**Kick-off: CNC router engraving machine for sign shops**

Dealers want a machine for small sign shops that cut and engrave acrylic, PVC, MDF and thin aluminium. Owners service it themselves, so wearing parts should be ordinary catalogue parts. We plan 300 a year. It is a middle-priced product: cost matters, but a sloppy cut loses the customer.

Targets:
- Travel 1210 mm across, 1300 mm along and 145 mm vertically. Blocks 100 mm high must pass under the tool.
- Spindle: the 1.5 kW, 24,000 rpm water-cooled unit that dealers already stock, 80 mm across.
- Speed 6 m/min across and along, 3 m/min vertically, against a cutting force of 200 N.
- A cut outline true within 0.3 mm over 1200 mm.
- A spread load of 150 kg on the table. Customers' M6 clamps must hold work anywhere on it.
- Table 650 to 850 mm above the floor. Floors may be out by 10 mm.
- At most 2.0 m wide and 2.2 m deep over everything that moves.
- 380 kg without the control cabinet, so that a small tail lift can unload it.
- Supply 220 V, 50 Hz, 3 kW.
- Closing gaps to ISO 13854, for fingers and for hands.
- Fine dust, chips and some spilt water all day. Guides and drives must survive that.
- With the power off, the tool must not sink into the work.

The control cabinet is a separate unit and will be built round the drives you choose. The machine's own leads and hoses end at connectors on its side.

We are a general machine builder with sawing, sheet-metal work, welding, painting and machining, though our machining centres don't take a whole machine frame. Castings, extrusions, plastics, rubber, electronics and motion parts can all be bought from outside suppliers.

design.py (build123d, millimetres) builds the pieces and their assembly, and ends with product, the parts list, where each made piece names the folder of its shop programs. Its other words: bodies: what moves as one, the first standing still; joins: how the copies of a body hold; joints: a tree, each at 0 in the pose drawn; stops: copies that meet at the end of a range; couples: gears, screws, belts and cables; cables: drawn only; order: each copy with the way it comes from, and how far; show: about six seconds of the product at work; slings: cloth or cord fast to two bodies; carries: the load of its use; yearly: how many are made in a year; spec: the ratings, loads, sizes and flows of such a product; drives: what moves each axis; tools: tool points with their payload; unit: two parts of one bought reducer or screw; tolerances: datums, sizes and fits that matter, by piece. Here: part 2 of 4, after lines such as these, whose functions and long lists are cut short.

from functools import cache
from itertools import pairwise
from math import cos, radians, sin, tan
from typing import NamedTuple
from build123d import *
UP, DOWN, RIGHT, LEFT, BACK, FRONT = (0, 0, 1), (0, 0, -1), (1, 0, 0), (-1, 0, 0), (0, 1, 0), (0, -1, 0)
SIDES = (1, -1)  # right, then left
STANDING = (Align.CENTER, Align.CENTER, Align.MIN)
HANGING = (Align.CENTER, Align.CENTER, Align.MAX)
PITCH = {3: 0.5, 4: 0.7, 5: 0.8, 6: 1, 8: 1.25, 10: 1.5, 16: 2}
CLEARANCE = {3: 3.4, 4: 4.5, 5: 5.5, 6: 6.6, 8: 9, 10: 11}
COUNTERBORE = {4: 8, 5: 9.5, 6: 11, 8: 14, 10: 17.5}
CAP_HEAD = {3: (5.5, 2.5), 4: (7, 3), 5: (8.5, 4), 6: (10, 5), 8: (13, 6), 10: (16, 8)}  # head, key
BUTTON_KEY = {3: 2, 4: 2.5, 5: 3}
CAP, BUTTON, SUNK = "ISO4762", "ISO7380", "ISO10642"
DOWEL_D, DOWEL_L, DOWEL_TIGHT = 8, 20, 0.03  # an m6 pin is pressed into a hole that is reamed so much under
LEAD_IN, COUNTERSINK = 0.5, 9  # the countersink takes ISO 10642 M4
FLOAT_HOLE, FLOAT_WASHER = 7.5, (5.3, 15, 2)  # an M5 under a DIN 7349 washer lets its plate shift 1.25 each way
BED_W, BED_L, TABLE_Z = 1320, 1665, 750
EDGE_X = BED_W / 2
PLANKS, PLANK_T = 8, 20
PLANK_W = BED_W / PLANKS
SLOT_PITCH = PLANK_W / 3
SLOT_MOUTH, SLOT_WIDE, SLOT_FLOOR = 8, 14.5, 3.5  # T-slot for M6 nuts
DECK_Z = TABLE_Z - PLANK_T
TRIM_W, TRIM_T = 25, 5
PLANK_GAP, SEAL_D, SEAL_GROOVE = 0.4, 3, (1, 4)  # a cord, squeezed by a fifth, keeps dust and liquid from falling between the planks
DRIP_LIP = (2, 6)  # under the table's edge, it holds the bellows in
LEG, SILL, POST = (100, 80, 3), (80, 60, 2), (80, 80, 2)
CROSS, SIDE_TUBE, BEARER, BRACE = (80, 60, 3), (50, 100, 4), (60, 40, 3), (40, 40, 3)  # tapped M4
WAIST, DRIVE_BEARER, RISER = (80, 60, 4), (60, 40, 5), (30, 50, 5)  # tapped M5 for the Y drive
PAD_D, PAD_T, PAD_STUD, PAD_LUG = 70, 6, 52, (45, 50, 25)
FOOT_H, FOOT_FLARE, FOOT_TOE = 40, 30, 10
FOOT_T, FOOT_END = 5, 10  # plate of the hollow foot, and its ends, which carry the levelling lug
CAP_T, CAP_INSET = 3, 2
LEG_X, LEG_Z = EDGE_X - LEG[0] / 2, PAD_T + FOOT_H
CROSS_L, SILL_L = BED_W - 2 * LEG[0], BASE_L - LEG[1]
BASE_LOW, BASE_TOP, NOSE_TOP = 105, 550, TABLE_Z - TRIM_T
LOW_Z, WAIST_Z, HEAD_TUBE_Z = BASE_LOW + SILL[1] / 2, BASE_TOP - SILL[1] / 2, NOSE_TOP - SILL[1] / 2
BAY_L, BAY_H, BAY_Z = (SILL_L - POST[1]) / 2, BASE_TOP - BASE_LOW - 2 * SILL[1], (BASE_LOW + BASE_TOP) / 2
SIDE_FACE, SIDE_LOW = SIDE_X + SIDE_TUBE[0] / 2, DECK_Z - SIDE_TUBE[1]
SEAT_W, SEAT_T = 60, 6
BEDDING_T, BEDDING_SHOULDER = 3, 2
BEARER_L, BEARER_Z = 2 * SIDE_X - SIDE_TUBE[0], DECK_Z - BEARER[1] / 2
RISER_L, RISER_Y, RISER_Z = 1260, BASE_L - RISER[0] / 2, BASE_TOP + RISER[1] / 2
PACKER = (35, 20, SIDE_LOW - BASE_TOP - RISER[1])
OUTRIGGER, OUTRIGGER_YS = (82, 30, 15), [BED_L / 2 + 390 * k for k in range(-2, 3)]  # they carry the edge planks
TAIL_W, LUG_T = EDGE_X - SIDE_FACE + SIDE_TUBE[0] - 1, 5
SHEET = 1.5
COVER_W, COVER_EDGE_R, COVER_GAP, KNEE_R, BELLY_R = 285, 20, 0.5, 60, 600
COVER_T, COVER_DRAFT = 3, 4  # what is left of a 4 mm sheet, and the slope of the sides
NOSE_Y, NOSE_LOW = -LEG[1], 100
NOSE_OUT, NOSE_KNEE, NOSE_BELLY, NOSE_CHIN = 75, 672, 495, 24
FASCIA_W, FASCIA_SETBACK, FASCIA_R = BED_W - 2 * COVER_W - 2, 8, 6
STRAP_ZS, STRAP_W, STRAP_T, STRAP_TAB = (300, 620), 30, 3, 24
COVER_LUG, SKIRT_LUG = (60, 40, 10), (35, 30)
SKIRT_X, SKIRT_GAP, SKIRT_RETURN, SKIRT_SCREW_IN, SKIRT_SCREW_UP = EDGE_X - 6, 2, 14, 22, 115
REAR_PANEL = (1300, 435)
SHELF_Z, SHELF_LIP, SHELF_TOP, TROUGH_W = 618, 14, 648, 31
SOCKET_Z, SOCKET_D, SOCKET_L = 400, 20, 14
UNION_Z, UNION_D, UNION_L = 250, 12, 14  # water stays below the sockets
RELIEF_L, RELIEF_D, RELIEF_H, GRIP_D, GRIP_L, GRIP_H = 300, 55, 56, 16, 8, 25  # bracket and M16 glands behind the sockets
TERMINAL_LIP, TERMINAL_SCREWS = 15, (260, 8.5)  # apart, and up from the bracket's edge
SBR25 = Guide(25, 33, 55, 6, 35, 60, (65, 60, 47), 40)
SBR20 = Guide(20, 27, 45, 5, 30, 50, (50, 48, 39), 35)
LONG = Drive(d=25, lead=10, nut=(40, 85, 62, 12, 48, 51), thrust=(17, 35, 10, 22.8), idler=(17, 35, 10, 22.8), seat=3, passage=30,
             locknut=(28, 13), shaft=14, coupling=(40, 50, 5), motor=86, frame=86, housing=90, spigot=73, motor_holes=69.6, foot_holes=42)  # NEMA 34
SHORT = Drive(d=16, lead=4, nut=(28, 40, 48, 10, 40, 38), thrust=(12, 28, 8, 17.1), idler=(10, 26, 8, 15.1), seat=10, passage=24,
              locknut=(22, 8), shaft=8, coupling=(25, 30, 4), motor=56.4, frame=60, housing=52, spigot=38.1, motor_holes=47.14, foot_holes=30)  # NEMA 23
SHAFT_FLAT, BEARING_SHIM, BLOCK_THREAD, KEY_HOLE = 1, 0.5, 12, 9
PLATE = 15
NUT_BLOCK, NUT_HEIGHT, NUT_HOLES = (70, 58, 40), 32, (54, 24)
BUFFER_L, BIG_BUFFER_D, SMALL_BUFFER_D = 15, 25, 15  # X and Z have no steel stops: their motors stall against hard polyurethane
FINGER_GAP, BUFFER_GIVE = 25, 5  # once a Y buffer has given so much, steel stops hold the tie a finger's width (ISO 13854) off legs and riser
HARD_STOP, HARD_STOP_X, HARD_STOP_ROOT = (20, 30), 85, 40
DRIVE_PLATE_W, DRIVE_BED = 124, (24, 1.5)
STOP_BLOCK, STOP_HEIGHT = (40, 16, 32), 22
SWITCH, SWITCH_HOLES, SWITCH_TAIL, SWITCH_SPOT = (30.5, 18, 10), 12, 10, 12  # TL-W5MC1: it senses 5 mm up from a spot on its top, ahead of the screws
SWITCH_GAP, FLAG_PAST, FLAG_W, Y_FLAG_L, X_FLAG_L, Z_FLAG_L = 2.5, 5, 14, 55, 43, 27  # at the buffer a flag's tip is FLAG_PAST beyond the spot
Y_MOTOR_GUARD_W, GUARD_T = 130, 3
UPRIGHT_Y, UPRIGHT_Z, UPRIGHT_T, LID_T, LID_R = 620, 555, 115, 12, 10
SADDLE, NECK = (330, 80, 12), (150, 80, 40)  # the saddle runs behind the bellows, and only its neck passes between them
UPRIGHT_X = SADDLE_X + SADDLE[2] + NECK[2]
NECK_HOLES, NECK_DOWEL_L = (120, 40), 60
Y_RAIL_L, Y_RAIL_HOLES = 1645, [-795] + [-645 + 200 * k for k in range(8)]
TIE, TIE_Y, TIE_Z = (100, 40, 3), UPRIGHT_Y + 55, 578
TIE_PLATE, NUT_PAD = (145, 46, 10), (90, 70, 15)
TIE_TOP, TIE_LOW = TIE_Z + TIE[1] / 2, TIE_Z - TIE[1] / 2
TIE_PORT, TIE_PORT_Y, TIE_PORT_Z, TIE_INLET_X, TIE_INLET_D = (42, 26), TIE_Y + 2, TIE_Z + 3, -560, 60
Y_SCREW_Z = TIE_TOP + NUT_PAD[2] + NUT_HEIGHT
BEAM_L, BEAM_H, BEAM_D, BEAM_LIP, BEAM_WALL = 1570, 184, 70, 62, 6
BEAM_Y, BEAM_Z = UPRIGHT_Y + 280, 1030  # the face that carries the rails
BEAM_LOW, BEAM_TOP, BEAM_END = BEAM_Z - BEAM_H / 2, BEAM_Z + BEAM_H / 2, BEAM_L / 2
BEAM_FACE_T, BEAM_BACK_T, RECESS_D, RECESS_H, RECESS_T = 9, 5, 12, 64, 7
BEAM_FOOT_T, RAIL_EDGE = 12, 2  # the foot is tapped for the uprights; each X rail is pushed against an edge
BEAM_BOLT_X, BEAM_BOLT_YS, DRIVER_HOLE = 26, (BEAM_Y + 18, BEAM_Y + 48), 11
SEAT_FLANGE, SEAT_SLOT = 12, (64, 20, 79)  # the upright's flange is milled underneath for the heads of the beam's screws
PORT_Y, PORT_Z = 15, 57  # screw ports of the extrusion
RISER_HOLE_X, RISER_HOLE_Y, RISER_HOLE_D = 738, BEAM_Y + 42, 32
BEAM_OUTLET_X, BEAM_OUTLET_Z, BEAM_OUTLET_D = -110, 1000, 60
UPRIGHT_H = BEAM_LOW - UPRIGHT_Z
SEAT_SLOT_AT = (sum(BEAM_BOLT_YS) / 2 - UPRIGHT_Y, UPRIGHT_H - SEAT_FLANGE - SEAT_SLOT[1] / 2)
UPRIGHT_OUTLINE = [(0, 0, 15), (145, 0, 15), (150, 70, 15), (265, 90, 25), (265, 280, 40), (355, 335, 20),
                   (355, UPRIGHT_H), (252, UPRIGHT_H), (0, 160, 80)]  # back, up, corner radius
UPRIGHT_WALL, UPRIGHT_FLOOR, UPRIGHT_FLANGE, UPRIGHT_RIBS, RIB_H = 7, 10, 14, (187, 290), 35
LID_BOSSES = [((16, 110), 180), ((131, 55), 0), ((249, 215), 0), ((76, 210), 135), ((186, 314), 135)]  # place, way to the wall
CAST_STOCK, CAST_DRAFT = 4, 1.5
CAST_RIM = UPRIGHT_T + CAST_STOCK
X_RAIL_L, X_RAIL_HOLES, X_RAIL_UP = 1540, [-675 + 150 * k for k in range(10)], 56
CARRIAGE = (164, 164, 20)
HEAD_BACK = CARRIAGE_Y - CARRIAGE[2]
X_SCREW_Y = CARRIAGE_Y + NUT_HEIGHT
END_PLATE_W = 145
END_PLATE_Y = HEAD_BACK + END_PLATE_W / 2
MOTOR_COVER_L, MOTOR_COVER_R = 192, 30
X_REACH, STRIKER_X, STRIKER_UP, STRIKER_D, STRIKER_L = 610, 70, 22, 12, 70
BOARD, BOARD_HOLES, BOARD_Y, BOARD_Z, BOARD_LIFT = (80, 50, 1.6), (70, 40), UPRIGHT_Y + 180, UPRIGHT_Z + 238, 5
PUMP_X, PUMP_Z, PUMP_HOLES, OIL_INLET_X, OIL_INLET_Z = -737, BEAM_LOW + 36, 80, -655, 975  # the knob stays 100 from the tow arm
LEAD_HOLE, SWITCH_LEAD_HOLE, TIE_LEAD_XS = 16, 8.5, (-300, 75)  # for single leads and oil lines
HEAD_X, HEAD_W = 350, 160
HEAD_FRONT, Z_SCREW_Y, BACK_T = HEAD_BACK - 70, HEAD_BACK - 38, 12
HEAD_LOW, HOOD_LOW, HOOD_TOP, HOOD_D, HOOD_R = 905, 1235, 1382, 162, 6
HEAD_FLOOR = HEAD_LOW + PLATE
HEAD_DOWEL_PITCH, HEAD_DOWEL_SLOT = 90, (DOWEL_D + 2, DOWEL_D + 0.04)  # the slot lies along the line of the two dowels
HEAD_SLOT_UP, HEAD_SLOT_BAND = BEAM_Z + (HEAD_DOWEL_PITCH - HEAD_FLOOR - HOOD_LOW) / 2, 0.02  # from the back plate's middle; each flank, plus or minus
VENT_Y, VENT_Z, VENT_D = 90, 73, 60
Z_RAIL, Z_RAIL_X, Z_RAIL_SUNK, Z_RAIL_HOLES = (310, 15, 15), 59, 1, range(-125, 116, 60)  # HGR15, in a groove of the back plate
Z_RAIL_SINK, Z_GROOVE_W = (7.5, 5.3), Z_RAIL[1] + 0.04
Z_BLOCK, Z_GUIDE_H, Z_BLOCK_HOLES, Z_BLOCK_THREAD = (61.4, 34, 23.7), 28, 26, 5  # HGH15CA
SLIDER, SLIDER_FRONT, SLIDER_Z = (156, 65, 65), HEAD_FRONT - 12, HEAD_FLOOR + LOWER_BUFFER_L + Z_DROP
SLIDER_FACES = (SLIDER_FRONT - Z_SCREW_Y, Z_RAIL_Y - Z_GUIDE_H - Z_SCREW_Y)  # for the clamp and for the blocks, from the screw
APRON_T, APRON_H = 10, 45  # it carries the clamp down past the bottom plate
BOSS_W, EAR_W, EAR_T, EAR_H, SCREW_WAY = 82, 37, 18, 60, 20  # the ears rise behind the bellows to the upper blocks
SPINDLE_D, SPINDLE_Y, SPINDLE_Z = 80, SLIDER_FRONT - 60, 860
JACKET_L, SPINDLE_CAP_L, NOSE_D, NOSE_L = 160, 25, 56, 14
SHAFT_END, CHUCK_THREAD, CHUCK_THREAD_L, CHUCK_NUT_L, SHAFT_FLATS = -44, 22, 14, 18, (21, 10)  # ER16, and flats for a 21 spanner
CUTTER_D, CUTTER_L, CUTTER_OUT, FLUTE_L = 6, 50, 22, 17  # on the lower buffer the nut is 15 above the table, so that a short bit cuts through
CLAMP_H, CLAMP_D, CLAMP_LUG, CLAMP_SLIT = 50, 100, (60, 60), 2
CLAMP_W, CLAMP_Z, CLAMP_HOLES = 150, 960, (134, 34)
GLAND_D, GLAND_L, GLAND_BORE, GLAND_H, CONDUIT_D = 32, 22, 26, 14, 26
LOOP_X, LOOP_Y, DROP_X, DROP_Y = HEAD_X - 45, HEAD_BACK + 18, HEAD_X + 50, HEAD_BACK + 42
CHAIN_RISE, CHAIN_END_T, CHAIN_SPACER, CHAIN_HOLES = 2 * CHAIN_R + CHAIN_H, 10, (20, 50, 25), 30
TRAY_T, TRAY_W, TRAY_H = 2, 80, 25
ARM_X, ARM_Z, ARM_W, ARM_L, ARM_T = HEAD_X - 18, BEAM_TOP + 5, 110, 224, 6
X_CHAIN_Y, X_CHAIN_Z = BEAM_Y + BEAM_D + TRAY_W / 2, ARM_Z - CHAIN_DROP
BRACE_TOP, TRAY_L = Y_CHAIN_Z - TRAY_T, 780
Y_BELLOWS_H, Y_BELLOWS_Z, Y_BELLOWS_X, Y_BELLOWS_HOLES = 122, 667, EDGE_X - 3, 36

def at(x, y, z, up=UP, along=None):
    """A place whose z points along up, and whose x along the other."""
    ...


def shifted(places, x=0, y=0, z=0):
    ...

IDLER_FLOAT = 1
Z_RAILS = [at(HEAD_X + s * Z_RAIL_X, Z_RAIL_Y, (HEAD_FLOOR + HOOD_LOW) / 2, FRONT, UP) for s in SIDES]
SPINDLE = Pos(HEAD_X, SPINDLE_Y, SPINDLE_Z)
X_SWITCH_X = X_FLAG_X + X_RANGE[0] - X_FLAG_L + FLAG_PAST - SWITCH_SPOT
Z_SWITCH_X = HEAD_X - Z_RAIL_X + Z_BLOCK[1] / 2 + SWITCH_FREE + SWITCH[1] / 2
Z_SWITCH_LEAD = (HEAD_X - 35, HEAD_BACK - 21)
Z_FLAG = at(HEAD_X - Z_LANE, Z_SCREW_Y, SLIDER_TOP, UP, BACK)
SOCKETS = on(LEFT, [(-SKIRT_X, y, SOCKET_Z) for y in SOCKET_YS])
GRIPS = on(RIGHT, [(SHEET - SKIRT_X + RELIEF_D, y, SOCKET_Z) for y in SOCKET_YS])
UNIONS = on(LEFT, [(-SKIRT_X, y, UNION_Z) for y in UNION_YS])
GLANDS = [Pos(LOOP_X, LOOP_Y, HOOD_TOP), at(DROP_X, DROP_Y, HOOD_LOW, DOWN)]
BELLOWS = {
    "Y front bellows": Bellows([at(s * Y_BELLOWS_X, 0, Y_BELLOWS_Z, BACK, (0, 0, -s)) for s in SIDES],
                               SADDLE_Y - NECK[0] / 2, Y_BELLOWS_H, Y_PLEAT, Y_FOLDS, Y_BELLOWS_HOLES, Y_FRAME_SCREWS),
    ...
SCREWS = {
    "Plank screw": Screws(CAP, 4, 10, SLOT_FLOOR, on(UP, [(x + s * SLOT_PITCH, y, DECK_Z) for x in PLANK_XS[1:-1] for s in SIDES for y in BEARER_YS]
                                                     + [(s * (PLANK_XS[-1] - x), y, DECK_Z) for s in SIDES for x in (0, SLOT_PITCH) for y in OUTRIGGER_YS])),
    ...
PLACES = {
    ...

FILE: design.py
    "Spindle cap": [SPINDLE * Pos(0, 0, JACKET_L)],
    "Spindle front bearing": [SPINDLE * Pos(0, 0, -8)],
    "Spindle rear bearing": [SPINDLE * Pos(0, 0, JACKET_L)],
    "Spindle rotor": [SPINDLE],
    "Collet": [SPINDLE * Pos(0, 0, SHAFT_END)],
    "Collet nut": [SPINDLE * Pos(0, 0, SHAFT_END)],
    "Cutter": [SPINDLE * Pos(0, 0, SHAFT_END - 6 - CUTTER_OUT)],
    **{name: b.places for name, b in BELLOWS.items()},
    **{name: shifted(s.faces, z=s.grip) for name, s in SCREWS.items()},
}


# ================================================================ sketches and features that many pieces share
def outline(corners):
    """A polygon; a corner's third number is its radius."""
    with BuildSketch(mode=Mode.PRIVATE) as sketch:
        Polygon(*[c[:2] for c in corners], align=None)
        for u, v, *radius in corners:
            if radius:
                fillet(sketch.vertices().sort_by_distance((u, v, 0))[0], radius[0])
    return sketch.sketch


def bent(points, t=SHEET, r=None):
    """The section of a bent sheet, which lies to the left of the line through the points; r is the inside radius, or one for each bend."""
    radii = r if isinstance(r, tuple) else [r or t] * len(points)
    line = [Vector(*p) for p in points]
    lefts = [Vector(a.Y - b.Y, b.X - a.X).normalized() for a, b in pairwise(line)]
    near, far = [points[0]], [tuple(line[0] + lefts[0] * t)[:2]]
    for corner, (a, b), radius in zip(line[1:], pairwise(lefts), radii):
        other, outside = corner + (a + b) * (t / (1 + a.dot(b))), a.cross(b).Z > 0
        near.append((corner.X, corner.Y, radius + t * outside))
        far.append((other.X, other.Y, radius + t * (not outside)))
    return outline([*near, points[-1], tuple(line[-1] + lefts[-1] * t)[:2], *far[::-1]])


def box_section(width, height, wall):
    with BuildSketch(mode=Mode.PRIVATE) as sketch:
        RectangleRounded(width, height, 1.5 * wall)
        RectangleRounded(width - 2 * wall, height - 2 * wall, 0.5 * wall, mode=Mode.SUBTRACT)
    return sketch.sketch


def turned(profile, mode=Mode.ADD):
    """Revolves a profile of radius and height about z."""
    revolve(Plane.XZ * outline(profile), Axis.Z, mode=mode)


def within(piece, places):
    """Places in the machine, as the piece's first copy sees them."""
    return Locations(*[PLACES[piece][0].inverse() * p for p in places])


def bore(d, depth, lead_in=0):
    """A flat-bottomed hole down from each active place."""
    Cylinder(d / 2, depth, align=HANGING, mode=Mode.SUBTRACT)
    if lead_in:
        Cone(d / 2, d / 2 + lead_in, lead_in, align=HANGING, mode=Mode.SUBTRACT)


def thread(m, depth, blind=False):
    bore(m, depth)
    if blind:
        bore(m - PITCH[m], depth + 3 * PITCH[m])


def tapped(piece, name, through=None):
    """The threads for a set of screws: through a wall of that thickness, or blind."""
    s = SCREWS[name]
    with within(piece, s.faces):
        thread(s.m, through or s.length - s.grip + 2, blind=not through)


def passing(piece, name, sink=0, below=0, d=None):
    """The clearance holes for a set of screws, with a counterbore of depth sink."""
    s = SCREWS[name]
    with within(piece, PLACES[name]):
        bore(d or CLEARANCE[s.m], s.grip + below)
        if sink:
            Cylinder(COUNTERBORE[s.m] / 2, sink, align=STANDING, mode=Mode.SUBTRACT)


def frame_tube(piece, section, length, plane, *screws):
    with BuildPart() as tube:
        extrude(plane * box_section(*section), length / 2, both=True)
        for name in screws:
            tapped(piece, name, through=section[2])
    return tube.part


# ================================================================ welded frame
def make_foot():
    with BuildPart() as foot:
        with BuildSketch(Plane.XZ):
            toe = LEG[0] / 2 + FOOT_FLARE
            Polygon((-LEG[0] / 2, 0), (toe, 0), (toe, FOOT_TOE), (LEG[0] / 2, FOOT_H), (-LEG[0] / 2, FOOT_H), align=None)
        extrude(amount=LEG[1] / 2, both=True)
        with BuildSketch(Plane.XZ):
            thin = 0.4 * FOOT_T  # keeps the slope as thick as the rest
            Polygon((FOOT_T - LEG[0] / 2, -1), (toe - FOOT_T, -1), (toe - FOOT_T, FOOT_TOE - thin),
                    (LEG[0] / 2 - thin, FOOT_H - FOOT_T), (FOOT_T - LEG[0] / 2, FOOT_H - FOOT_T), align=None)
        extrude(amount=LEG[1] / 2 - FOOT_END, both=True, mode=Mode.SUBTRACT)
    return foot.part


def make_levelling_lug():
    """Welded to the foot, under the side sill, where a spanner reaches the stud and its lock nut."""
    with BuildPart() as lug:
        Box(*PAD_LUG, align=STANDING)
        with Locations((0, 0, PAD_LUG[2])):
            thread(16, PAD_LUG[2])
    return lug.part


def make_front_leg():
    return frame_tube("Front leg", LEG, NOSE_TOP - CAP_T - LEG_Z, Plane.XY, "Y bellows screw")


def make_rear_leg():
    return frame_tube("Rear leg", LEG, BASE_TOP - CAP_T - LEG_Z, Plane.XY, "Rear panel screw")


def tube_cap(section):
    with BuildPart() as cap:
        with BuildSketch():
            RectangleRounded(section[0] - CAP_INSET, section[1] - CAP_INSET, 5)
        extrude(amount=CAP_T)
    return cap.part


def make_leg_cap():
    return tube_cap(LEG)


def make_riser_cap():
    return tube_cap(RISER)


def make_side_sill():
    return frame_tube("Side sill", SILL, SILL_L, Plane.XZ)


def make_post():
    return frame_tube("Post", POST, BAY_H, Plane.XY)


def make_front_sill():
    return frame_tube("Front sill", CROSS, CROSS_L, Plane.YZ, "Fascia screw")


def make_rear_sill():
    return frame_tube("Rear sill", CROSS, CROSS_L, Plane.YZ, "Rear panel screw")


def make_waist_tube():
    return frame_tube("Waist tube", WAIST, CROSS_L, Plane.YZ, "Y idler plate screw")


def make_nose_tube():
    return frame_tube("Nose tube", CROSS, CROSS_L, Plane.YZ, "Fascia screw", "Trim screw")


def make_middle_brace():
    with BuildPart() as brace:
        extrude(Plane.YZ * box_section(*BRACE), EDGE_X - POST[0], both=True)
        with within("Middle brace", shifted(SCREWS["Chain screw"].faces, z=-TRAY_T)):
            thread(SCREWS["Chain screw"].m, BRACE[2])
        tapped("Middle brace", "Earth screw", through=BRACE[2])
    return brace.part


def make_rear_brace():
    return frame_tube("Rear brace", BRACE, CROSS_L, Plane.YZ, "Y tray screw")


def make_riser():
    with BuildPart() as riser:
        extrude(Plane.YZ * box_section(*RISER), RISER_L / 2, both=True)
        tapped("Riser", "Y drive plate screw", through=RISER[2])
        with within("Riser", PLACES["Y rear buffer"]):
            thread(6, RISER[2])
    return riser.part


def make_packer():
    with BuildPart() as packer:
        Box(*PACKER)
    return packer.part


def make_right_side_tube():
    with BuildPart() as tube:
        extrude(Plane.XZ * box_section(*SIDE_TUBE), BED_L / 2, both=True)
        tapped("Right side tube", "Plank screw", through=SIDE_TUBE[2])
        tapped("Right side tube", "Shelf screw", through=SIDE_TUBE[2])
        with within("Right side tube", shifted(SCREWS["Y rail screw"].faces, z=-SEAT_T)):
            thread(6, SIDE_TUBE[2])
    return tube.part


def mirrored(part):
    with BuildPart() as twin:
        mirror(part, Plane.YZ)
    return twin.part


def make_left_side_tube():
    return mirrored(make_right_side_tube())


def make_rail_seat():
    with BuildPart() as seat:
        Box(Y_RAIL_L, SEAT_W, SEAT_T)
        tapped("Rail seat", "Y rail screw", through=SEAT_T)
    return seat.part


def make_outrigger():
    with BuildPart() as outrigger:
        Box(*OUTRIGGER)
        tapped("Outrigger", "Plank screw")
    return outrigger.part


def hard_stop(length):
    with BuildPart() as stop:
        Box(HARD_STOP[0], length, HARD_STOP[1])
    return stop.part


def make_front_hard_stop():
    return hard_stop(FINGER_GAP + HARD_STOP_ROOT)


def make_rear_hard_stop():
    return hard_stop(FINGER_GAP)


def make_bearer():
    return frame_tube("Bearer", BEARER, BEARER_L, Plane.YZ, "Plank screw")


def make_front_bearer():
    return frame_tube("Front bearer", BEARER, BEARER_L, Plane.YZ, "Plank screw", "Flag screw")


def make_drive_bearer():
    return frame_tube("Drive bearer", DRIVE_BEARER, BEARER_L, Plane.YZ, "Plank screw", "Y drive plate screw", "Flag screw")


def make_rear_bearer():
    return frame_tube("Rear bearer", BEARER, BEARER_L, Plane.YZ, "Plank screw", "Guard screw")


def make_tail_plate():
    with BuildPart() as plate:
        with BuildSketch():
            RectangleRounded(TAIL_W, Y_BELLOWS_H, 4)
        extrude(amount=LUG_T)
        tapped("Tail plate", "Y bellows screw", through=LUG_T)
    return plate.part


def make_skirt_lug():
    with BuildPart() as lug:
        with Locations((SKIRT_SCREW_IN - SKIRT_LUG[0] / 2, 0)):
            Box(*SKIRT_LUG, LUG_T, align=HANGING)
        thread(5, LUG_T)
    return lug.part


def make_corner_lug():
    with BuildPart() as lug:
        Box(*COVER_LUG, align=STANDING)
        passing("Corner lug", "Corner screw")
    return lug.part


# ================================================================ table and cladding
def plank_section(edge=False):
    """Three T-slots, each with a groove under it for screw heads, joined by closed cells. An edge plank has a lip in place of its outer seal groove."""
    skin, web, nut_top, nut_low, groove = 3, 2.5, PLANK_T - 4, PLANK_T - 11, 10
    side, (lip_t, lip_h) = (PLANK_W - PLANK_GAP) / 2, DRIP_LIP
    foot = [(side - lip_t, 0, 0.5), (side - lip_t, -lip_h, 0.5), (side, -lip_h, 0.5)] if edge else [(side, 0, 0.5)]
    with BuildSketch(mode=Mode.PRIVATE) as section:
        add(outline([(-side, 0, 0.5), *foot, (side, PLANK_T, 0.5), (-side, PLANK_T, 0.5)]))
        with Locations(*[(s * side, PLANK_T / 2) for s in SIDES[edge:]]):
            RectangleRounded(2 * SEAL_GROOVE[0], SEAL_GROOVE[1], 0.5, mode=Mode.SUBTRACT)
        half = [(groove / 2, SLOT_FLOOR), (groove / 2, nut_low), (SLOT_WIDE / 2, nut_low), (SLOT_WIDE / 2, nut_top),
                (SLOT_MOUTH / 2, nut_top), (SLOT_MOUTH / 2, PLANK_T)]
        with GridLocations(SLOT_PITCH, 0, 3, 1):
            Polygon(*half, *[(-u, v) for u, v in half[::-1]], align=None, mode=Mode.SUBTRACT)
        cell, high = SLOT_PITCH - SLOT_WIDE - 2 * web, PLANK_T - skin - web
        with Locations((0, web + high / 2)):
            with GridLocations(SLOT_PITCH, 0, 2, 1):
                RectangleRounded(cell, high, 1.5, mode=Mode.SUBTRACT)
            with GridLocations(PLANK_W - cell / 2 - 3, 0, 2, 1):
                RectangleRounded(cell / 2 - 3, high, 1.5, mode=Mode.SUBTRACT)
    return section.sketch


def make_table_plank():
    with BuildPart() as plank:
        extrude(Plane.XZ * plank_section(), BED_L / 2, both=True)
        passing("Table plank", "Plank screw")
    return plank.part


def make_edge_plank():
    with BuildPart() as plank:
        extrude(Plane.XZ * plank_section(edge=True), BED_L / 2, both=True)
        passing("Edge plank", "Plank screw")
    return plank.part


def make_table_trim():
    with BuildPart() as trim:
        Box(BED_W, TRIM_W, TRIM_T)
        with within("Table trim", PLACES["Trim screw"]):
            bore(CLEARANCE[4], TRIM_T, lead_in=(COUNTERSINK - CLEARANCE[4]) / 2)
    return trim.part


def make_fascia():
    top, out, lap = NOSE_TOP - BASE_LOW + SHEET, FASCIA_SETBACK - NOSE_OUT, LEG[1] - TRIM_W - 1
    with BuildPart() as fascia:
        section = bent([(lap, top), (0, top), (out, NOSE_KNEE - BASE_LOW), (out, NOSE_BELLY - BASE_LOW),
                        (FASCIA_SETBACK - NOSE_CHIN, -SHEET), (lap, -SHEET)], r=FASCIA_R)
        extrude(Plane.YZ * section, FASCIA_W / 2, both=True)
        passing("Fascia", "Fascia screw")
    return fascia.part


def cover_side(y, inset):
    """Half the corner cover's width, so far behind its rim."""
    return COVER_W / 2 - inset / cos(radians(COVER_DRAFT)) + y * tan(radians(COVER_DRAFT))


def corner_form(inset, behind=40):
    """The corner cover's outside, or with an inset its inside, carried on behind the rim."""
    top, slope = NOSE_TOP - NOSE_LOW, tan(radians(COVER_DRAFT))
    with BuildPart(mode=Mode.PRIVATE) as form:
        with BuildSketch(Plane.YZ):
            add(outline([(behind, -behind * slope), (behind, top + behind), (-NOSE_OUT, NOSE_KNEE - NOSE_LOW, KNEE_R),
                         (-NOSE_OUT, NOSE_BELLY - NOSE_LOW, BELLY_R), (-NOSE_CHIN, NOSE_CHIN * slope, COVER_EDGE_R + 4)]))
            if inset:
                offset(amount=-inset, kind=Kind.INTERSECTION)
        extrude(amount=COVER_W, both=True)
        with BuildSketch():
            Polygon(*[(s * cover_side(y, inset), y) for s in SIDES for y in (-2 * NOSE_OUT, 2 * behind)[::s]], align=None)
        extrude(amount=2 * top, both=True, mode=Mode.INTERSECT)
        faces = form.faces().sort_by(Axis.X)
        fillet([e for cheek in (faces[0], faces[-1]) for e in cheek.edges().sort_by(Axis.Y)[:-1]], COVER_EDGE_R - inset)
    return form.part


def make_corner_cover():
    """Vacuum-formed, and trimmed at its rim."""
    with BuildPart() as cover:
        add(corner_form(0))
        add(corner_form(COVER_T), mode=Mode.SUBTRACT)
        split(bisect_by=Plane.XZ.offset(COVER_GAP), keep=Keep.TOP)
    return cover.part


def make_corner_strap():
    """Its two tabs are bonded to the cover's sides with acrylic adhesive."""
    line = [(s * cover_side(-out, COVER_T + 0.05), out) for s in (-1, 1) for out in (0, STRAP_TAB)[::s]]
    with BuildPart() as strap:
        extrude(Plane.XZ * bent(line, STRAP_T), STRAP_W / 2, both=True)
        tapped("Corner strap", "Corner screw", through=STRAP_T)
    return strap.part


def make_skirt():
    half = BAY_H / 2 - SKIRT_GAP
    with BuildPart() as skirt:
        line = [(-SKIRT_RETURN, -half), (0, -half), (0, half), (-SKIRT_RETURN, half)]
        extrude(Plane.XZ * bent(line, r=FASCIA_R), BAY_L / 2 - SKIRT_GAP, both=True)  # 6061 cracks at a sharper bend
        passing("Skirt", "Skirt screw")
    return skirt.part


def make_socket_skirt():
    with BuildPart() as skirt:
        add(make_skirt())
        with within("Socket skirt", SOCKETS):
            bore(SOCKET_D + 0.4, SHEET)  # GX20 panel socket
        with within("Socket skirt", UNIONS):
            bore(UNION_D + 0.4, SHEET)
    return skirt.part


def make_relief_bracket():
    """Roofs the sockets' terminals, and carries the glands that grip the leads."""
    top, face = RELIEF_H / 2, RELIEF_D - TRAY_T
    with BuildPart() as bracket:
        extrude(Plane.YZ * bent([(-top, face), (top, face), (top, 0), (top + 20, 0)], TRAY_T), RELIEF_L / 2, both=True)
        with within("Relief bracket", GRIPS):
            bore(GRIP_D + 0.4, TRAY_T)  # M16 cable gland
        passing("Relief bracket", "Earth screw", below=TRAY_T)
        tapped("Relief bracket", "Terminal cover screw", through=TRAY_T)
    return bracket.part


def make_terminal_cover():
    """Closes the floor and both ends of the relief bracket round the live terminals."""
    half, floor, gap = RELIEF_L / 2 + SHEET + 0.3, -RELIEF_H / 2 - 2 * SHEET, 0.5
    face, lip = RELIEF_D + SHEET, RELIEF_L / 2 - 5
    with BuildPart() as cover:
        extrude(Plane.XY.offset(gap) * bent([(-half, RELIEF_H / 2), (-half, floor), (half, floor), (half, RELIEF_H / 2)]), RELIEF_D - SHEET - 2 * gap)
        extrude(Plane.YZ * bent([(TERMINAL_LIP - RELIEF_H / 2, face), (floor, face), (floor, gap)]), lip, both=True)
        passing("Terminal cover", "Terminal cover screw")
    return cover.part


def make_rear_panel():
    with BuildPart() as panel:
        with BuildSketch():
            RectangleRounded(*REAR_PANEL, 5)
        extrude(amount=SHEET)
        passing("Rear panel", "Rear panel screw")
        with within("Rear panel", shifted(PLACES["Grommet"], z=SHEET)):
            bore(LEAD_HOLE, SHEET)
    return panel.part


def make_bellows_shelf():
    """Closes the rail's pocket underneath, and guides the bellows in a trough."""
    out, step = EDGE_X - SIDE_FACE, EDGE_X - SIDE_FACE - TROUGH_W
    line = [(0, SHELF_TOP - SHELF_Z), (0, -SHEET), (step, -SHEET), (step, -SHELF_LIP), (out, -SHELF_LIP), (out, 0)]
    with BuildPart() as shelf:
        extrude(Plane.XZ * bent(line, r=2), BED_L / 2 - 3, both=True)
        passing("Bellows shelf", "Shelf screw")
    return shelf.part


def make_y_motor_guard():
    roof, back = LONG.frame / 2 + 5, 55
    with BuildPart() as guard:
        extrude(Plane.YZ * bent([(0, DECK_Z - Y_SCREW_Z - 5), (0, roof), (back, roof), (back, -roof)], GUARD_T), Y_MOTOR_GUARD_W / 2, both=True)
        passing("Y motor guard", "Guard screw")
    return guard.part


# ================================================================ drives
def thrust_seat(drive):
    bore(drive.thrust[1], drive.seat, LEAD_IN)  # H7, for the 7003 or 7001 pair
    bore(drive.passage, PLATE)


def idler_seat(drive):
    bore(drive.idler[1], drive.idler[2] + 2 * IDLER_FLOAT, LEAD_IN)  # H7, for the 6003 or 6000


def make_y_drive_plate():
    low, high, half = Y_SCREW_Z - BASE_TOP - 8, Y_SCREW_Z - DECK_Z + 5, DRIVE_PLATE_W / 2
    with BuildPart() as plate:
        extrude(outline([(-half, high, 5), (half, high, 5), (half, low, 5), (-half, low, 5)]), -PLATE)
        thrust_seat(LONG)
        passing("Y drive plate", "Y drive plate screw", d=FLOAT_HOLE)
        tapped("Y drive plate", "Housing screw", through=PLATE)
    return plate.part


def make_y_idler_plate():
    low = Y_SCREW_Z - WAIST_Z + 27
    with BuildPart() as plate:
        extrude(outline([(-30, -30, 10), (30, -30, 10), (48, low - 60, 10), (48, low, 5), (-48, low, 5), (-48, low - 60, 10)]), -PLATE)
        idler_seat(LONG)
        passing("Y idler plate", "Y idler plate screw", d=FLOAT_HOLE)
        with within("Y idler plate", PLACES["Y front buffer"]):
            thread(6, PLATE)
    return plate.part


def drive_housing(piece, drive, foot_screws, motor_screws):
    """Nips the thrust bearings' outer rings through a shim, and carries the motor; two holes, too small for a finger, reach the coupling's screws."""
    floor = drive.stack - drive.seat + 5
    with BuildPart() as housing:
        with BuildSketch():
            RectangleRounded(drive.frame, drive.frame, 5)
        extrude(amount=drive.housing)
        with Locations((0, 0, drive.housing)):
            bore(drive.spigot + 0.05, 2.5, LEAD_IN)
            bore(drive.coupling[0] + 5, drive.housing - floor)
            bore(drive.passage, drive.housing)
        with Locations(Rot(180, 0, 0)):
            bore(drive.thrust[1], drive.stack + BEARING_SHIM - drive.seat, LEAD_IN)
        with Locations(*[at(0, drive.frame / 2, drive.joint - drive.seat + s * drive.coupling[1] / 3, BACK) for s in SIDES]):
            bore(KEY_HOLE, drive.frame / 2)
        passing(piece, foot_screws, sink=drive.housing)
        tapped(piece, motor_screws)
    return housing.part


def make_drive_housing():
    return drive_housing("Drive housing", LONG, "Housing screw", "Motor screw")


def make_z_drive_housing():
    return drive_housing("Z drive housing", SHORT, "Z housing screw", "Z motor screw")


def make_nut_block():
    with BuildPart() as block:
        with BuildSketch():
            with Locations((0, NUT_BLOCK[1] / 2 - NUT_HEIGHT)):
                RectangleRounded(*NUT_BLOCK[:2], 2)
            with Locations(*[(s * NUT_BLOCK[0] / 2, NUT_BLOCK[1] - NUT_HEIGHT) for s in SIDES]):
                RegularPolygon(16, 4, mode=Mode.SUBTRACT)  # clears the X rails and the beam's recess
        extrude(amount=-NUT_BLOCK[2])
        bore(LONG.nut[0], NUT_BLOCK[2], LEAD_IN)
        tapped("Nut block", "Flange screw")
        with within("Nut block", SCREWS["Y nut block screw"].faces):
            thread(6, 13.5, blind=True)
    return block.part


def make_stop_block():
    with BuildPart() as block:
        Box(*STOP_BLOCK, align=STANDING)
        passing("Stop block", "Stop screw")
        with within("Stop block", PLACES["Buffer"]):
            thread(4, 10, blind=True)
    return block.part


def home_flag(height, length):
    """A cranked target that passes over its switch; the slot sets the home point."""
    with BuildPart() as flag:
        extrude(Plane.XZ * bent([(-12, 0), (18, 0), (18, height - SHEET), (length, height - SHEET)]), FLAG_W / 2, both=True)
        with BuildSketch():
            SlotOverall(17, CLEARANCE[3])
        extrude(amount=SHEET, mode=Mode.SUBTRACT)
    return flag.part


def make_y_flag():
    return home_flag(DECK_Z - BEARER[1] - TIE_TOP - SWITCH[2] - SWITCH_GAP, Y_FLAG_L)


def make_x_flag():
    return home_flag(SBR20.height + RECESS_D - SWITCH[2] - SWITCH_GAP, X_FLAG_L)

def make_z_flag():
    """Stands beside the nut's flange, and widens above it to cover the switch's sensing face."""
    reach = HEAD_BACK - BACK_T - SWITCH[2] - SWITCH_GAP - Z_FLAG.position.Y
    with BuildPart() as flag:
        extrude(Plane.XZ * bent([(-5, 0), (reach, 0), (reach, Z_FLAG_L)]), FLAG_W / 2, both=True)
        with Locations((reach - SHEET / 2, Z_FLAG.position.X - Z_SWITCH_X, Z_FLAG_L)):
            Box(SHEET, FLAG_W, FLAG_W, align=HANGING)
        passing("Z flag", "Flag screw")
    return flag.part


# ================================================================ gantry
def dowel_holes(piece, dowels, under=0, length=DOWEL_L, beyond=DOWEL_L / 2):
    with within(piece, shifted(PLACES[dowels], z=length / 2)):
        Cylinder((DOWEL_D - under) / 2, length + 2 * beyond, mode=Mode.SUBTRACT)  # reamed, for ISO 2338 m6


def make_saddle():
    """Drilled for either side of the gantry."""
    with BuildPart() as saddle:
        Box(*SADDLE, align=STANDING)
        passing("Saddle", "Saddle screw", sink=SADDLE[2])
        mirror(about=Plane.YZ, mode=Mode.INTERSECT)
        tapped("Saddle", "Upright screw", through=SADDLE[2])
        dowel_holes("Saddle", "Upright dowel", DOWEL_TIGHT, NECK_DOWEL_L)
    return saddle.part


def make_saddle_neck():
    with BuildPart() as neck:
        Box(*NECK, align=STANDING)
        passing("Saddle neck", "Upright screw")
        tapped("Saddle neck", "Y bellows tow screw")
        dowel_holes("Saddle neck", "Upright dowel", length=NECK_DOWEL_L)
    return neck.part


def make_tie_tube():
    with BuildPart() as tie:
        extrude(Plane.YZ * box_section(*TIE), UPRIGHT_X - TIE_PLATE[2], both=True)
        passing("Tie tube", "Y tow screw", sink=TIE[1])
        tapped("Tie tube", "Switch screw", through=TIE[2])
        with Locations((0, 0, TIE[1] / 2)):
            with GridLocations(*NUT_HOLES, 2, 2):
                bore(12, TIE[1])  # the driver's way to the nut block's screws
            with Locations(*[(x, 0) for x in TIE_LEAD_XS]):
                bore(LEAD_HOLE, TIE[2])
        with Locations(at(TIE_INLET_X, 0, -TIE[1] / 2, DOWN)):
            bore(TIE_INLET_D, TIE[2])
    return tie.part


def tie_port(piece):
    """The cables' way from the tie into the upright."""
    with BuildSketch(mode=Mode.PRIVATE) as port:
        RectangleRounded(*TIE_PORT, 7)
    place = PLACES[piece][0].inverse() * at(UPRIGHT_X, TIE_PORT_Y, TIE_PORT_Z, RIGHT, BACK)
    extrude(place * port.sketch, UPRIGHT_FLOOR, both=True, mode=Mode.SUBTRACT)


def make_tie_plate():
    with BuildPart() as plate:
        with BuildSketch():
            RectangleRounded(*TIE_PLATE[:2], 5)
        extrude(amount=TIE_PLATE[2] / 2, both=True)
        tie_port("Tie plate")
        tapped("Tie plate", "Tie screw", through=TIE_PLATE[2])
    return plate.part


def make_nut_pad():
    with BuildPart() as pad:
        Box(*NUT_PAD)
        passing("Nut pad", "Y nut block screw")
    return pad.part


def upright_outline(stock=0, radius=4):
    """The upright from the side; stock raises its top, along the leaning front edge."""
    (back, top), (front, _), (knee_y, knee_z, _) = UPRIGHT_OUTLINE[-3:]
    lean = (front - knee_y) / (top - knee_z)
    return outline([*UPRIGHT_OUTLINE[:-3], (back, top + stock, radius), (front + lean * stock, top + stock, radius), UPRIGHT_OUTLINE[-1]])


def is_sharp(part, edge):
    a, b = [f.normal_at(edge @ 0.5) for f in part.faces() if edge in f.edges()]
    return a.dot(b) < 0.99


@cache
def upright_pocket():
    """The hollow of the upright, round its two ribs and five bosses."""
    rim, depth = Plane.XY.offset(CAST_RIM), CAST_RIM - UPRIGHT_FLOOR
    with BuildPart(mode=Mode.PRIVATE) as pocket:
        with BuildSketch(rim):
            add(upright_outline(UPRIGHT_WALL - UPRIGHT_FLANGE, 15))
            offset(amount=-UPRIGHT_WALL)
        extrude(amount=-depth)
        draft(pocket.faces().filter_by(Plane.XY, reverse=True), rim, -CAST_DRAFT)
        for place, way in LID_BOSSES:
            with BuildPart(mode=Mode.SUBTRACT) as boss:
                with BuildSketch(rim):
                    with Locations(Pos(*place) * Rot(0, 0, way) * Pos(10, 0)):
                        SlotCenterToCenter(20, 10)
                extrude(amount=-depth - 1)
                draft(boss.faces().filter_by(Plane.XY, reverse=True), rim, 1)
        with BuildSketch(Plane.YZ):
            with Locations(*[(up, UPRIGHT_FLOOR) for up in UPRIGHT_RIBS]):
                add(outline([(-4, -1), (4, -1), (3, RIB_H, 2.5), (-3, RIB_H, 2.5)]))
        extrude(amount=UPRIGHT_H, mode=Mode.SUBTRACT)
        fillet([e for e in pocket.edges() if e.center().Z < UPRIGHT_T and is_sharp(pocket.part, e)], 3)
    return pocket.part


@cache
def upright_casting():
    """An open box as it leaves the sand: parted at the rim, with stock on rim, back and top."""
    rim = Plane.XY.offset(CAST_RIM)
    with BuildPart(mode=Mode.PRIVATE) as casting:
        extrude(rim * upright_outline(CAST_STOCK + 2, 6), -CAST_RIM - CAST_STOCK)
        draft(casting.faces().filter_by(Plane.XY, reverse=True), rim, -1)
        add(upright_pocket(), mode=Mode.SUBTRACT)
    return casting.part


@cache
def machined_upright():
    with BuildPart(mode=Mode.PRIVATE) as upright:
        add(upright_casting())
        Box(UPRIGHT_H, UPRIGHT_H, UPRIGHT_T, align=Align.MIN, mode=Mode.INTERSECT)
        passing("Right upright", "Upright screw")
        passing("Right upright", "Tie screw")
        dowel_holes("Right upright", "Upright dowel", length=NECK_DOWEL_L)
        tie_port("Right upright")
        tapped("Right upright", "Lid screw")
        with BuildSketch(Plane.XY.offset(UPRIGHT_T)):
            with Locations(SEAT_SLOT_AT):
                SlotOverall(*SEAT_SLOT[:2])
        extrude(amount=-SEAT_SLOT[2], mode=Mode.SUBTRACT)
        passing("Right upright", "Beam screw")
        with within("Right upright", PLACES["Beam screw"]):
            Cylinder(DRIVER_HOLE / 2, UPRIGHT_H / 3, align=STANDING, mode=Mode.SUBTRACT)  # a driver reaches them from below, to square the gantry
        dowel_holes("Right upright", "Beam dowel", DOWEL_TIGHT)
        with within("Right upright", [Pos(RISER_HOLE_X, RISER_HOLE_Y, BEAM_LOW)]):
            bore(RISER_HOLE_D, UPRIGHT_FLANGE + 4)
    return upright.part


def make_right_upright():
    return machined_upright()


def make_left_upright():
    with BuildPart() as upright:
        mirror(machined_upright(), Plane.YZ)
        tapped("Left upright", "Board screw", through=UPRIGHT_FLOOR)
        tapped("Left upright", "Earth screw", through=UPRIGHT_FLOOR)
    return upright.part


def make_right_upright_lid():
    with BuildPart() as lid:
        extrude(upright_outline(-0.5, LID_R + 2), LID_T)
        fillet(lid.edges().group_by(Axis.Z)[-1], LID_R)
        passing("Right upright lid", "Lid screw", sink=LID_T)
    return lid.part


def make_left_upright_lid():
    return mirrored(make_right_upright_lid())


def beam_section():
    """A box with a recess for the nut, two lips that shelter the bellows, and two screw ports."""
    top, inner, recess = BEAM_H / 2, BEAM_H / 2 - BEAM_WALL, RECESS_H / 2
    edge = X_RAIL_UP + SBR20.base / 2
    outer = [(RECESS_D, recess, 1), (0, recess), (0, edge), (-RAIL_EDGE, edge, 0.5), (-RAIL_EDGE, inner, 2), (-BEAM_LIP, inner, 1), (-BEAM_LIP, top, 3), (BEAM_D, top, 4)]
    hollow = [(RECESS_D + RECESS_T, recess + 5, 2), (BEAM_FACE_T, recess + 5), (BEAM_FACE_T, inner, 3), (BEAM_D - BEAM_BACK_T, inner, 3)]
    with BuildSketch(mode=Mode.PRIVATE) as section:
        add(outline(outer + [(u, -v, *r) for u, v, *r in outer[::-1]]))
        add(outline(hollow + [(u, max(-v, BEAM_FOOT_T - top), *r) for u, v, *r in hollow[::-1]]), mode=Mode.SUBTRACT)
        with Locations((PORT_Y, PORT_Z), (PORT_Y, -PORT_Z)):
            Circle(10)
            Circle((10 - PITCH[10]) / 2, mode=Mode.SUBTRACT)
        fillet([v for v in section.vertices() if abs(v.X - BEAM_FACE_T) < 0.1 and abs(abs(v.Y) - PORT_Z) < 10], 2)
    return section.sketch


def make_beam():
    with BuildPart() as beam:
        extrude(Plane.YZ * beam_section(), BEAM_END, both=True)
        with within("Beam", SCREWS["End screw"].faces):
            thread(10, 22)
        tapped("Beam", "Beam screw", through=BEAM_FOOT_T)
        dowel_holes("Beam", "Beam dowel", beyond=BEAM_FOOT_T - DOWEL_L / 2)
        tapped("Beam", "X rail screw", through=BEAM_FACE_T)
        for name in ("Stop screw", "Switch screw"):
            tapped("Beam", name, through=RECESS_T)
        for name in ("X tray screw", "Pump screw"):
            tapped("Beam", name, through=BEAM_BACK_T)
        with within("Beam", [at(-RISER_HOLE_X, RISER_HOLE_Y, BEAM_LOW, DOWN)]):
            bore(RISER_HOLE_D, BEAM_FOOT_T)
        with within("Beam", [at(BEAM_OUTLET_X, BEAM_Y + BEAM_D, BEAM_OUTLET_Z, BACK)]):
            bore(BEAM_OUTLET_D, BEAM_BACK_T)
        with within("Beam", [at(X_SWITCH_X - 35, BEAM_Y + RECESS_D, BEAM_Z - STRIKER_UP, FRONT), at(OIL_INLET_X, BEAM_Y + BEAM_D, OIL_INLET_Z, BACK)]):
            bore(LEAD_HOLE, RECESS_T)
    return beam.part


def make_motor_end_plate():
    with BuildPart() as plate:
        with BuildSketch():
            RectangleRounded(END_PLATE_W - 2 * SHEET, BEAM_H - 2 * SHEET, 4)
        extrude(amount=-PLATE)
        with Locations((END_PLATE_Y - X_SCREW_Y, 0)):
            thrust_seat(LONG)
        with Locations((END_PLATE_Y - RISER_HOLE_Y - 5, 0)):
            bore(LEAD_HOLE, PLATE)
        passing("Motor end plate", "End screw", sink=PLATE)
        tapped("Motor end plate", "Housing screw", through=PLATE)
        tapped("Motor end plate", "X bellows screw")
        tapped("Motor end plate", "Motor cover screw")
    return plate.part


def make_idler_end_plate():
    with BuildPart() as plate:
        with BuildSketch():
            RectangleRounded(END_PLATE_W, BEAM_H, 4)
        extrude(amount=-PLATE)
        with Locations((END_PLATE_Y - X_SCREW_Y, 0)):
            idler_seat(LONG)
        passing("Idler end plate", "End screw", sink=PLATE)
        tapped("Idler end plate", "X bellows screw")
    return plate.part


MOTOR_COVER_LINE = [(0, BEAM_H / 2), (-MOTOR_COVER_L, BEAM_H / 2), (-MOTOR_COVER_L, -BEAM_H / 2), (0, -BEAM_H / 2)]


def make_motor_cover():
    with BuildPart() as cover:
        line = [*MOTOR_COVER_LINE[:3], (-PLATE - 1, -BEAM_H / 2)]
        extrude(Plane.XZ * bent(line, r=MOTOR_COVER_R), END_PLATE_W / 2 - SHEET, both=True)
        passing("Motor cover", "Motor cover screw")
        with BuildSketch(Plane.XY.offset(-BEAM_H / 2)):
            with Locations((-MOTOR_COVER_L / 2, 0)), GridLocations(14, 0, 7, 1):
                SlotOverall(90, 5, rotation=90)  # vents underneath
        extrude(amount=SHEET, mode=Mode.SUBTRACT)
    return cover.part


def cheek_outline(line, radius):
    return outline([line[0], (*line[1], radius + SHEET), (*line[2], radius + SHEET), line[3]])


def make_motor_cover_cheek():
    with BuildPart() as cheek:
        extrude(cheek_outline(MOTOR_COVER_LINE, MOTOR_COVER_R), SHEET)
        passing("Motor cover cheek", "Motor cover screw")
    return cheek.part


def make_y_chain_tray():
    half = TRAY_W / 2
    with BuildPart() as tray:
        extrude(Plane.YZ * bent([(-half, TRAY_H), (-half, -TRAY_T), (half, -TRAY_T), (half, TRAY_H)], TRAY_T), TRAY_L / 2, both=True)
        passing("Y chain tray", "Y tray screw")
        passing("Y chain tray", "Chain screw", below=TRAY_T)
    return tray.part


def make_x_chain_tray():
    half = TRAY_W / 2
    with BuildPart() as tray:
        extrude(Plane.YZ * bent([(-half, 2 * TRAY_H), (-half, -TRAY_T), (half, -TRAY_T), (half, TRAY_H)], TRAY_T), TRAY_L / 2, both=True)
        passing("X chain tray", "X tray screw")
        passing("X chain tray", "Chain screw", below=TRAY_T)
    return tray.part


def make_chain_spacer():
    with BuildPart() as spacer:
        Box(*CHAIN_SPACER)
        passing("Chain spacer", "Y tow screw")
    return spacer.part


def make_junction_board():
    with BuildPart() as board:
        with BuildSketch():
            Rectangle(*BOARD[:2])
            with GridLocations(*BOARD_HOLES, 2, 2):
                Circle(1.6, mode=Mode.SUBTRACT)
        extrude(amount=BOARD[2])
    return board.part


# ================================================================ head
def make_carriage_plate():
    x, y = CARRIAGE[0] / 2, CARRIAGE[1] / 2
    with BuildPart() as plate:
        notch = [(10, y, 2), (10, y - 24, 8), (-10, y - 24, 8), (-10, y, 2)]  # the oil line's way to the nut
        extrude(outline([(-x, -y, 2), (x, -y, 2), (x, y, 2), *notch, (-x, y, 2)]), -CARRIAGE[2])
        passing("Carriage plate", "Carriage screw", sink=CARRIAGE[2])
        passing("Carriage plate", "X nut block screw", sink=CARRIAGE[2])
        tapped("Carriage plate", "Back plate screw", through=CARRIAGE[2])
        tapped("Carriage plate", "X bellows tow screw")
        tapped("Carriage plate", "Flag screw")
        dowel_holes("Carriage plate", "Head dowel", DOWEL_TIGHT)
        with Locations(*[(s * STRIKER_X, STRIKER_UP) for s in SIDES]):
            bore(STRIKER_D - DOWEL_TIGHT, CARRIAGE[2])  # reamed, for ISO 8734 m6
    return plate.part


def make_head_back_plate():
    """The lower dowel, in a round hole, places the head; the upper one, in a slot, only keeps it upright."""
    with BuildPart() as plate:
        Box(HEAD_W, HOOD_LOW - HEAD_FLOOR, BACK_T, align=STANDING)
        with within("Head back plate", Z_RAILS):
            Box(HOOD_LOW - HEAD_FLOOR, Z_GROOVE_W, Z_RAIL_SUNK, align=STANDING, mode=Mode.SUBTRACT)
        passing("Head back plate", "Back plate screw", sink=BACK_T)
        for name in ("Stop screw", "Switch screw", "Tow arm screw", "Z rail screw"):
            tapped("Head back plate", name, through=BACK_T)
        tapped("Head back plate", "Head plate screw")
        tapped("Head back plate", "Head side screw")
        with Locations((0, HEAD_SLOT_UP - HEAD_DOWEL_PITCH, BACK_T)):
            bore(DOWEL_D, BACK_T)  # reamed, for ISO 2338 m6
        with BuildSketch(), Locations((0, HEAD_SLOT_UP)):
            SlotOverall(*HEAD_DOWEL_SLOT, rotation=90)
        extrude(amount=BACK_T, mode=Mode.SUBTRACT)
    return plate.part


def head_plate_outline(depth):
    x, front = HEAD_W / 2, HEAD_FRONT - Z_SCREW_Y
    return outline([(-x, front, 2), (x, front, 2), (x, front + depth, 2), (-x, front + depth, 2)])


def make_head_bottom_plate():
    with BuildPart() as plate:
        extrude(head_plate_outline(HEAD_BACK - HEAD_FRONT + 1), -PLATE)
        idler_seat(SHORT)
        passing("Head bottom plate", "Head plate screw", sink=PLATE)
        tapped("Head bottom plate", "Z bellows screw")
        tapped("Head bottom plate", "Head side screw")
        with within("Head bottom plate", PLACES["Z lower buffer"]):
            thread(6, PLATE)
    return plate.part


def make_head_top_plate():
    with BuildPart() as plate:
        extrude(head_plate_outline(HOOD_D - 0.5), -PLATE)
        thrust_seat(SHORT)
        with Locations((DROP_X - HEAD_X, DROP_Y - Z_SCREW_Y)):
            bore(GLAND_D + 0.5, PLATE)
        with Locations((Z_SWITCH_LEAD[0] - HEAD_X, Z_SWITCH_LEAD[1] - Z_SCREW_Y)):
            bore(SWITCH_LEAD_HOLE, PLATE)
        passing("Head top plate", "Head plate screw", sink=PLATE)
        tapped("Head top plate", "Z housing screw", through=PLATE)
        tapped("Head top plate", "Z bellows screw")
        tapped("Head top plate", "Hood screw")
    return plate.part


def make_head_side():
    with BuildPart() as side:
        with BuildSketch():
            RectangleRounded(HEAD_BACK - HEAD_FRONT, HOOD_LOW - HEAD_LOW - 0.5, 1.5, align=Align.MIN)
        extrude(amount=SHEET)
        passing("Head side", "Head side screw")
    return side.part


HOOD_LINE = [(HOOD_D + 2, 0), (HOOD_D + 2, HOOD_TOP - HOOD_LOW), (-2, HOOD_TOP - HOOD_LOW), (-2, 0)]


def make_hood():
    with BuildPart() as hood:
        extrude(Plane.YZ * bent(HOOD_LINE, r=HOOD_R), HEAD_W / 2, both=True)
        with within("Hood", GLANDS[:1]):
            bore(GLAND_D + 0.5, SHEET)  # M32 conduit gland
    return hood.part


def make_hood_cheek():
    with BuildPart() as cheek:
        with BuildSketch():
            add(cheek_outline(HOOD_LINE, HOOD_R))
            with Locations((VENT_Y, VENT_Z)):
                Circle(5, mode=Mode.SUBTRACT)
                with PolarLocations(VENT_D / 3, 8):
                    SlotOverall(VENT_D / 3, 7, mode=Mode.SUBTRACT)
            with Locations((VENT_Y, VENT_Z - 40)):
                Circle(5, mode=Mode.SUBTRACT)
        extrude(amount=SHEET)
        passing("Hood cheek", "Hood screw")
    return cheek.part


def make_tow_arm():
    """Lies low over the beam, carries the leads across it, and tows the chain."""
    with BuildPart() as arm:
        extrude(Plane.YZ * bent([(0, 48), (0, 0), (ARM_L, 0)], ARM_T), ARM_W / 2, both=True)
        with BuildSketch():
            with Locations((-10, X_CHAIN_Y - HEAD_BACK - 14)):
                RectangleRounded(64, 86, 10)
        extrude(amount=ARM_T, mode=Mode.SUBTRACT)
        with Locations((HEAD_X - ARM_X, 0)):
            Box(14, 60, 44, mode=Mode.SUBTRACT)  # the oil line's way down
        passing("Tow arm", "Tow arm screw")
        passing("Tow arm", "X tow screw")
    return arm.part


def make_z_slider():
    """A body with the nut in its boss and a seat for a block at each side, two ears above it, and an apron below."""
    front, seat = SLIDER_FACES
    from_front = (Align.CENTER, Align.MIN, Align.MIN)
    with BuildPart() as slider:
        with Locations((0, front)):
            Box(SLIDER[0], seat - front, SLIDER[2], align=from_front)
            Box(BOSS_W, *SLIDER[1:], align=from_front)
        with Locations((0, front, -APRON_H)):
            Box(SLIDER[0], APRON_T, APRON_H, align=from_front)
        with Locations((0, seat - EAR_T, SLIDER[2])), GridLocations(SLIDER[0] - EAR_W, 0, 2, 1):
            Box(EAR_W, EAR_T, EAR_H, align=from_front)
        with Locations((0, 0, SLIDER[2])):
            bore(SHORT.nut[0], SHORT.nut[1] - SHORT.nut[3] + 1)  # H7, for the ball nut
            bore(SCREW_WAY, SLIDER[2])
        passing("Z slider", "Z block screw", sink=SLIDER[1])
        for name in ("Z flange screw", "Clamp screw", "Z bellows tow screw", "Flag screw"):
            tapped("Z slider", name)
    return slider.part


def clamp_outline():
    """A ring on a foot, with a lug at its right for the pinch screws."""
    back, foot, ring, lug = SLIDER_FRONT - SPINDLE_Y, CLAMP_W / 2, CLAMP_D / 2, CLAMP_LUG[1] / 2
    with BuildSketch(mode=Mode.PRIVATE) as sketch:
        add(outline([(-foot, back, 2), (-foot, back - PLATE, 2), (-ring, back - PLATE, 8), (-ring, 0), (0, 0), (0, -lug), (CLAMP_LUG[0], -lug, 2),
                     (CLAMP_LUG[0], lug - 4, 2), (46, lug - 4, 8), (46, back - PLATE, 8), (foot, back - PLATE, 2), (foot, back, 2)]))
        Circle(ring)
        fillet(sketch.vertices().sort_by_distance((ring - 10, -lug, 0))[0], 8)
    return sketch.sketch


def make_spindle_clamp():
    with BuildPart() as clamp:
        extrude(clamp_outline(), CLAMP_H)
        with Locations((0, 0, CLAMP_H)):
            bore(SPINDLE_D, CLAMP_H, LEAD_IN)
        Box(CLAMP_D, CLAMP_SLIT, CLAMP_H, align=(Align.MIN, Align.CENTER, Align.MIN), mode=Mode.SUBTRACT)
        passing("Spindle clamp", "Clamp screw")
        passing("Spindle clamp", "Pinch screw")
        tapped("Spindle clamp", "Pinch screw")
        tapped("Spindle clamp", "Earth screw")
    return clamp.part


# ================================================================ bought parts
def hexagon(flats):
    with BuildSketch(mode=Mode.PRIVATE) as sketch:
        RegularPolygon(flats / 2, 6, major_radius=False)
    return sketch.sketch


def sleeve(inside, outside, length):
    with BuildPart() as ring:
        turned([(inside / 2, 0), (outside / 2, 0), (outside / 2, length), (inside / 2, length)])
    return ring.part


def make_screw(name):
    standard, m, length = SCREWS[name][:3]
    shank = [(0, -length), (0.38 * m, -length), (m / 2, 0.12 * m - length)]
    if standard == CAP:
        (head, key), top = CAP_HEAD[m], m
        profile = [(m / 2, 0), (head / 2, 0), (head / 2, 0.9 * m), (0.45 * head, top)]
    elif standard == BUTTON:
        key, top = BUTTON_KEY[m], 0.55 * m
        profile = [(m / 2, 0), (0.95 * m, 0), (0.95 * m, 0.08 * m), (0.72 * m, 0.4 * m), (0.42 * m, top)]
    else:
        key, top = BUTTON_KEY[m], 0
        profile = [(m / 2, -0.62 * m), (1.12 * m, top)]
    with BuildPart() as screw:
        turned([*shank, *profile, (0, top)])
        extrude(Plane.XY.offset(top) * hexagon(key), -0.4 * m, mode=Mode.SUBTRACT)
    return screw.part


def make_set_screw(m, length):
    with BuildPart() as screw:
        turned([(0, -length), (0.38 * m, -length), (m / 2, 0.12 * m - length), (m / 2, 0), (0, 0)])
        extrude(hexagon(m / 2), -0.4 * length, mode=Mode.SUBTRACT)
    return screw.part


def make_nut(m, flats, height):
    """A negative height hangs the nut under its face."""
    with BuildPart() as nut:
        with BuildSketch():
            add(hexagon(flats))
            Circle(m / 2, mode=Mode.SUBTRACT)
        extrude(amount=height)
    return nut.part


def make_dowel(d, length):
    with BuildPart() as pin:
        Cylinder(d / 2, length, align=STANDING)
        chamfer(pin.edges().filter_by(GeomType.CIRCLE), d / 10)
    return pin.part


def make_levelling_pad():
    with BuildPart() as pad:
        turned([(0, -PAD_T), (PAD_D / 2, -PAD_T), (PAD_D / 2 - 2, 0), (8, 0), (8, PAD_STUD), (0, PAD_STUD)])
        extrude(Plane.XY.offset(PAD_STUD) * hexagon(10), 10)
    return pad.part


def make_buffer(d, m, length=BUFFER_L):
    with BuildPart() as buffer:
        turned([(0, -2 * m), (m / 2, -2 * m), (m / 2, 0), (d / 2, 0), (d / 2, length, 1.5), (0, length)])
    return buffer.part


def make_edge_strip():
    with BuildPart() as strip:
        Box(FASCIA_W, 10, 8, align=HANGING)
    return strip.part


def make_plank_seal():
    with BuildPart() as cord:
        with BuildSketch(Plane.XZ):
            Circle(SEAL_D / 2)
        extrude(amount=BED_L / 2, both=True)
    return cord.part


def make_rail_bedding():
    with BuildPart() as bedding:
        with Locations((0, 0, -BEDDING_T)):
            Box(Y_RAIL_L, SEAT_W, BEDDING_T + BEDDING_SHOULDER, align=STANDING)
        Box(Y_RAIL_L, SBR25.base, BEDDING_SHOULDER, align=STANDING, mode=Mode.SUBTRACT)
        passing("Rail bedding", "Y rail screw")
    return bedding.part


def make_drive_plate_bedding():
    with BuildPart() as bedding:
        Box(DRIVE_PLATE_W - 4, *DRIVE_BED, align=STANDING)
        passing("Drive plate bedding", "Y drive plate screw")
    return bedding.part


def make_rail(piece, guide, length):
    with BuildPart() as rail:
        with BuildSketch(Plane.YZ):
            half = [(guide.base / 2, 0), (guide.base / 2, guide.foot), (8, guide.foot), (4, guide.centre - guide.shaft / 2), (4, guide.centre)]
            Polygon(*half, *[(-u, v) for u, v in half[::-1]], align=None)
            with Locations((0, guide.centre)):
                Circle(guide.shaft / 2 - 0.01)  # g6
        extrude(amount=length / 2, both=True)
        passing(piece, f"{piece} screw")
    return rail.part


def make_guide_block(guide):
    length, width, high = guide.block
    with BuildPart() as block:
        with BuildSketch(Plane.YZ):
            with Locations((0, guide.height - high / 2)):
                RectangleRounded(width, high, 1.5)
            with Locations((0, guide.centre)):
                Circle(guide.shaft / 2 + 0.01, mode=Mode.SUBTRACT)
                Polygon((0, 0), (-16, -28), (16, -28), align=None, mode=Mode.SUBTRACT)
        extrude(amount=length / 2, both=True)
        with Locations((0, 0, guide.height)), GridLocations(guide.holes, guide.holes, 2, 2):
            thread(6, BLOCK_THREAD)
    return block.part


def z_rail_section(play=0):
    """A profile rail, with a race along each flank."""
    side, top = Z_RAIL[1] / 2 + play, Z_RAIL[2] + play
    half = [(side, 0), (side, 6), (side - 2, 8), (side - 2, 10), (side, 12), (side, top - 1), (side - 1, top)]
    return Plane.YZ * outline(half + [(-u, v) for u, v in half[::-1]])


def make_z_rail():
    with BuildPart() as rail:
        extrude(z_rail_section(), Z_RAIL[0] / 2, both=True)
        passing("Z rail", "Z rail screw")
        with Locations(*[(x, 0, Z_RAIL[2]) for x in Z_RAIL_HOLES]):
            bore(*Z_RAIL_SINK)
    return rail.part


def make_z_guide_block():
    with BuildPart() as block:
        with BuildSketch(Plane.YZ):
            with Locations((0, Z_GUIDE_H - Z_BLOCK[2] / 2)):
                RectangleRounded(*Z_BLOCK[1:], 1)
        extrude(amount=Z_BLOCK[0] / 2, both=True)
        extrude(z_rail_section(0.02), Z_BLOCK[0], both=True, mode=Mode.SUBTRACT)
        with Locations((0, 0, Z_GUIDE_H)), GridLocations(Z_BLOCK_HOLES, Z_BLOCK_HOLES, 2, 2):
            thread(4, Z_BLOCK_THREAD)
    return block.part


def shaft_flat(drive, start, end):
    with Locations((0, drive.shaft - SHAFT_FLAT, (start + end) / 2)):
        Box(drive.shaft, drive.shaft, end - start, mode=Mode.SUBTRACT)
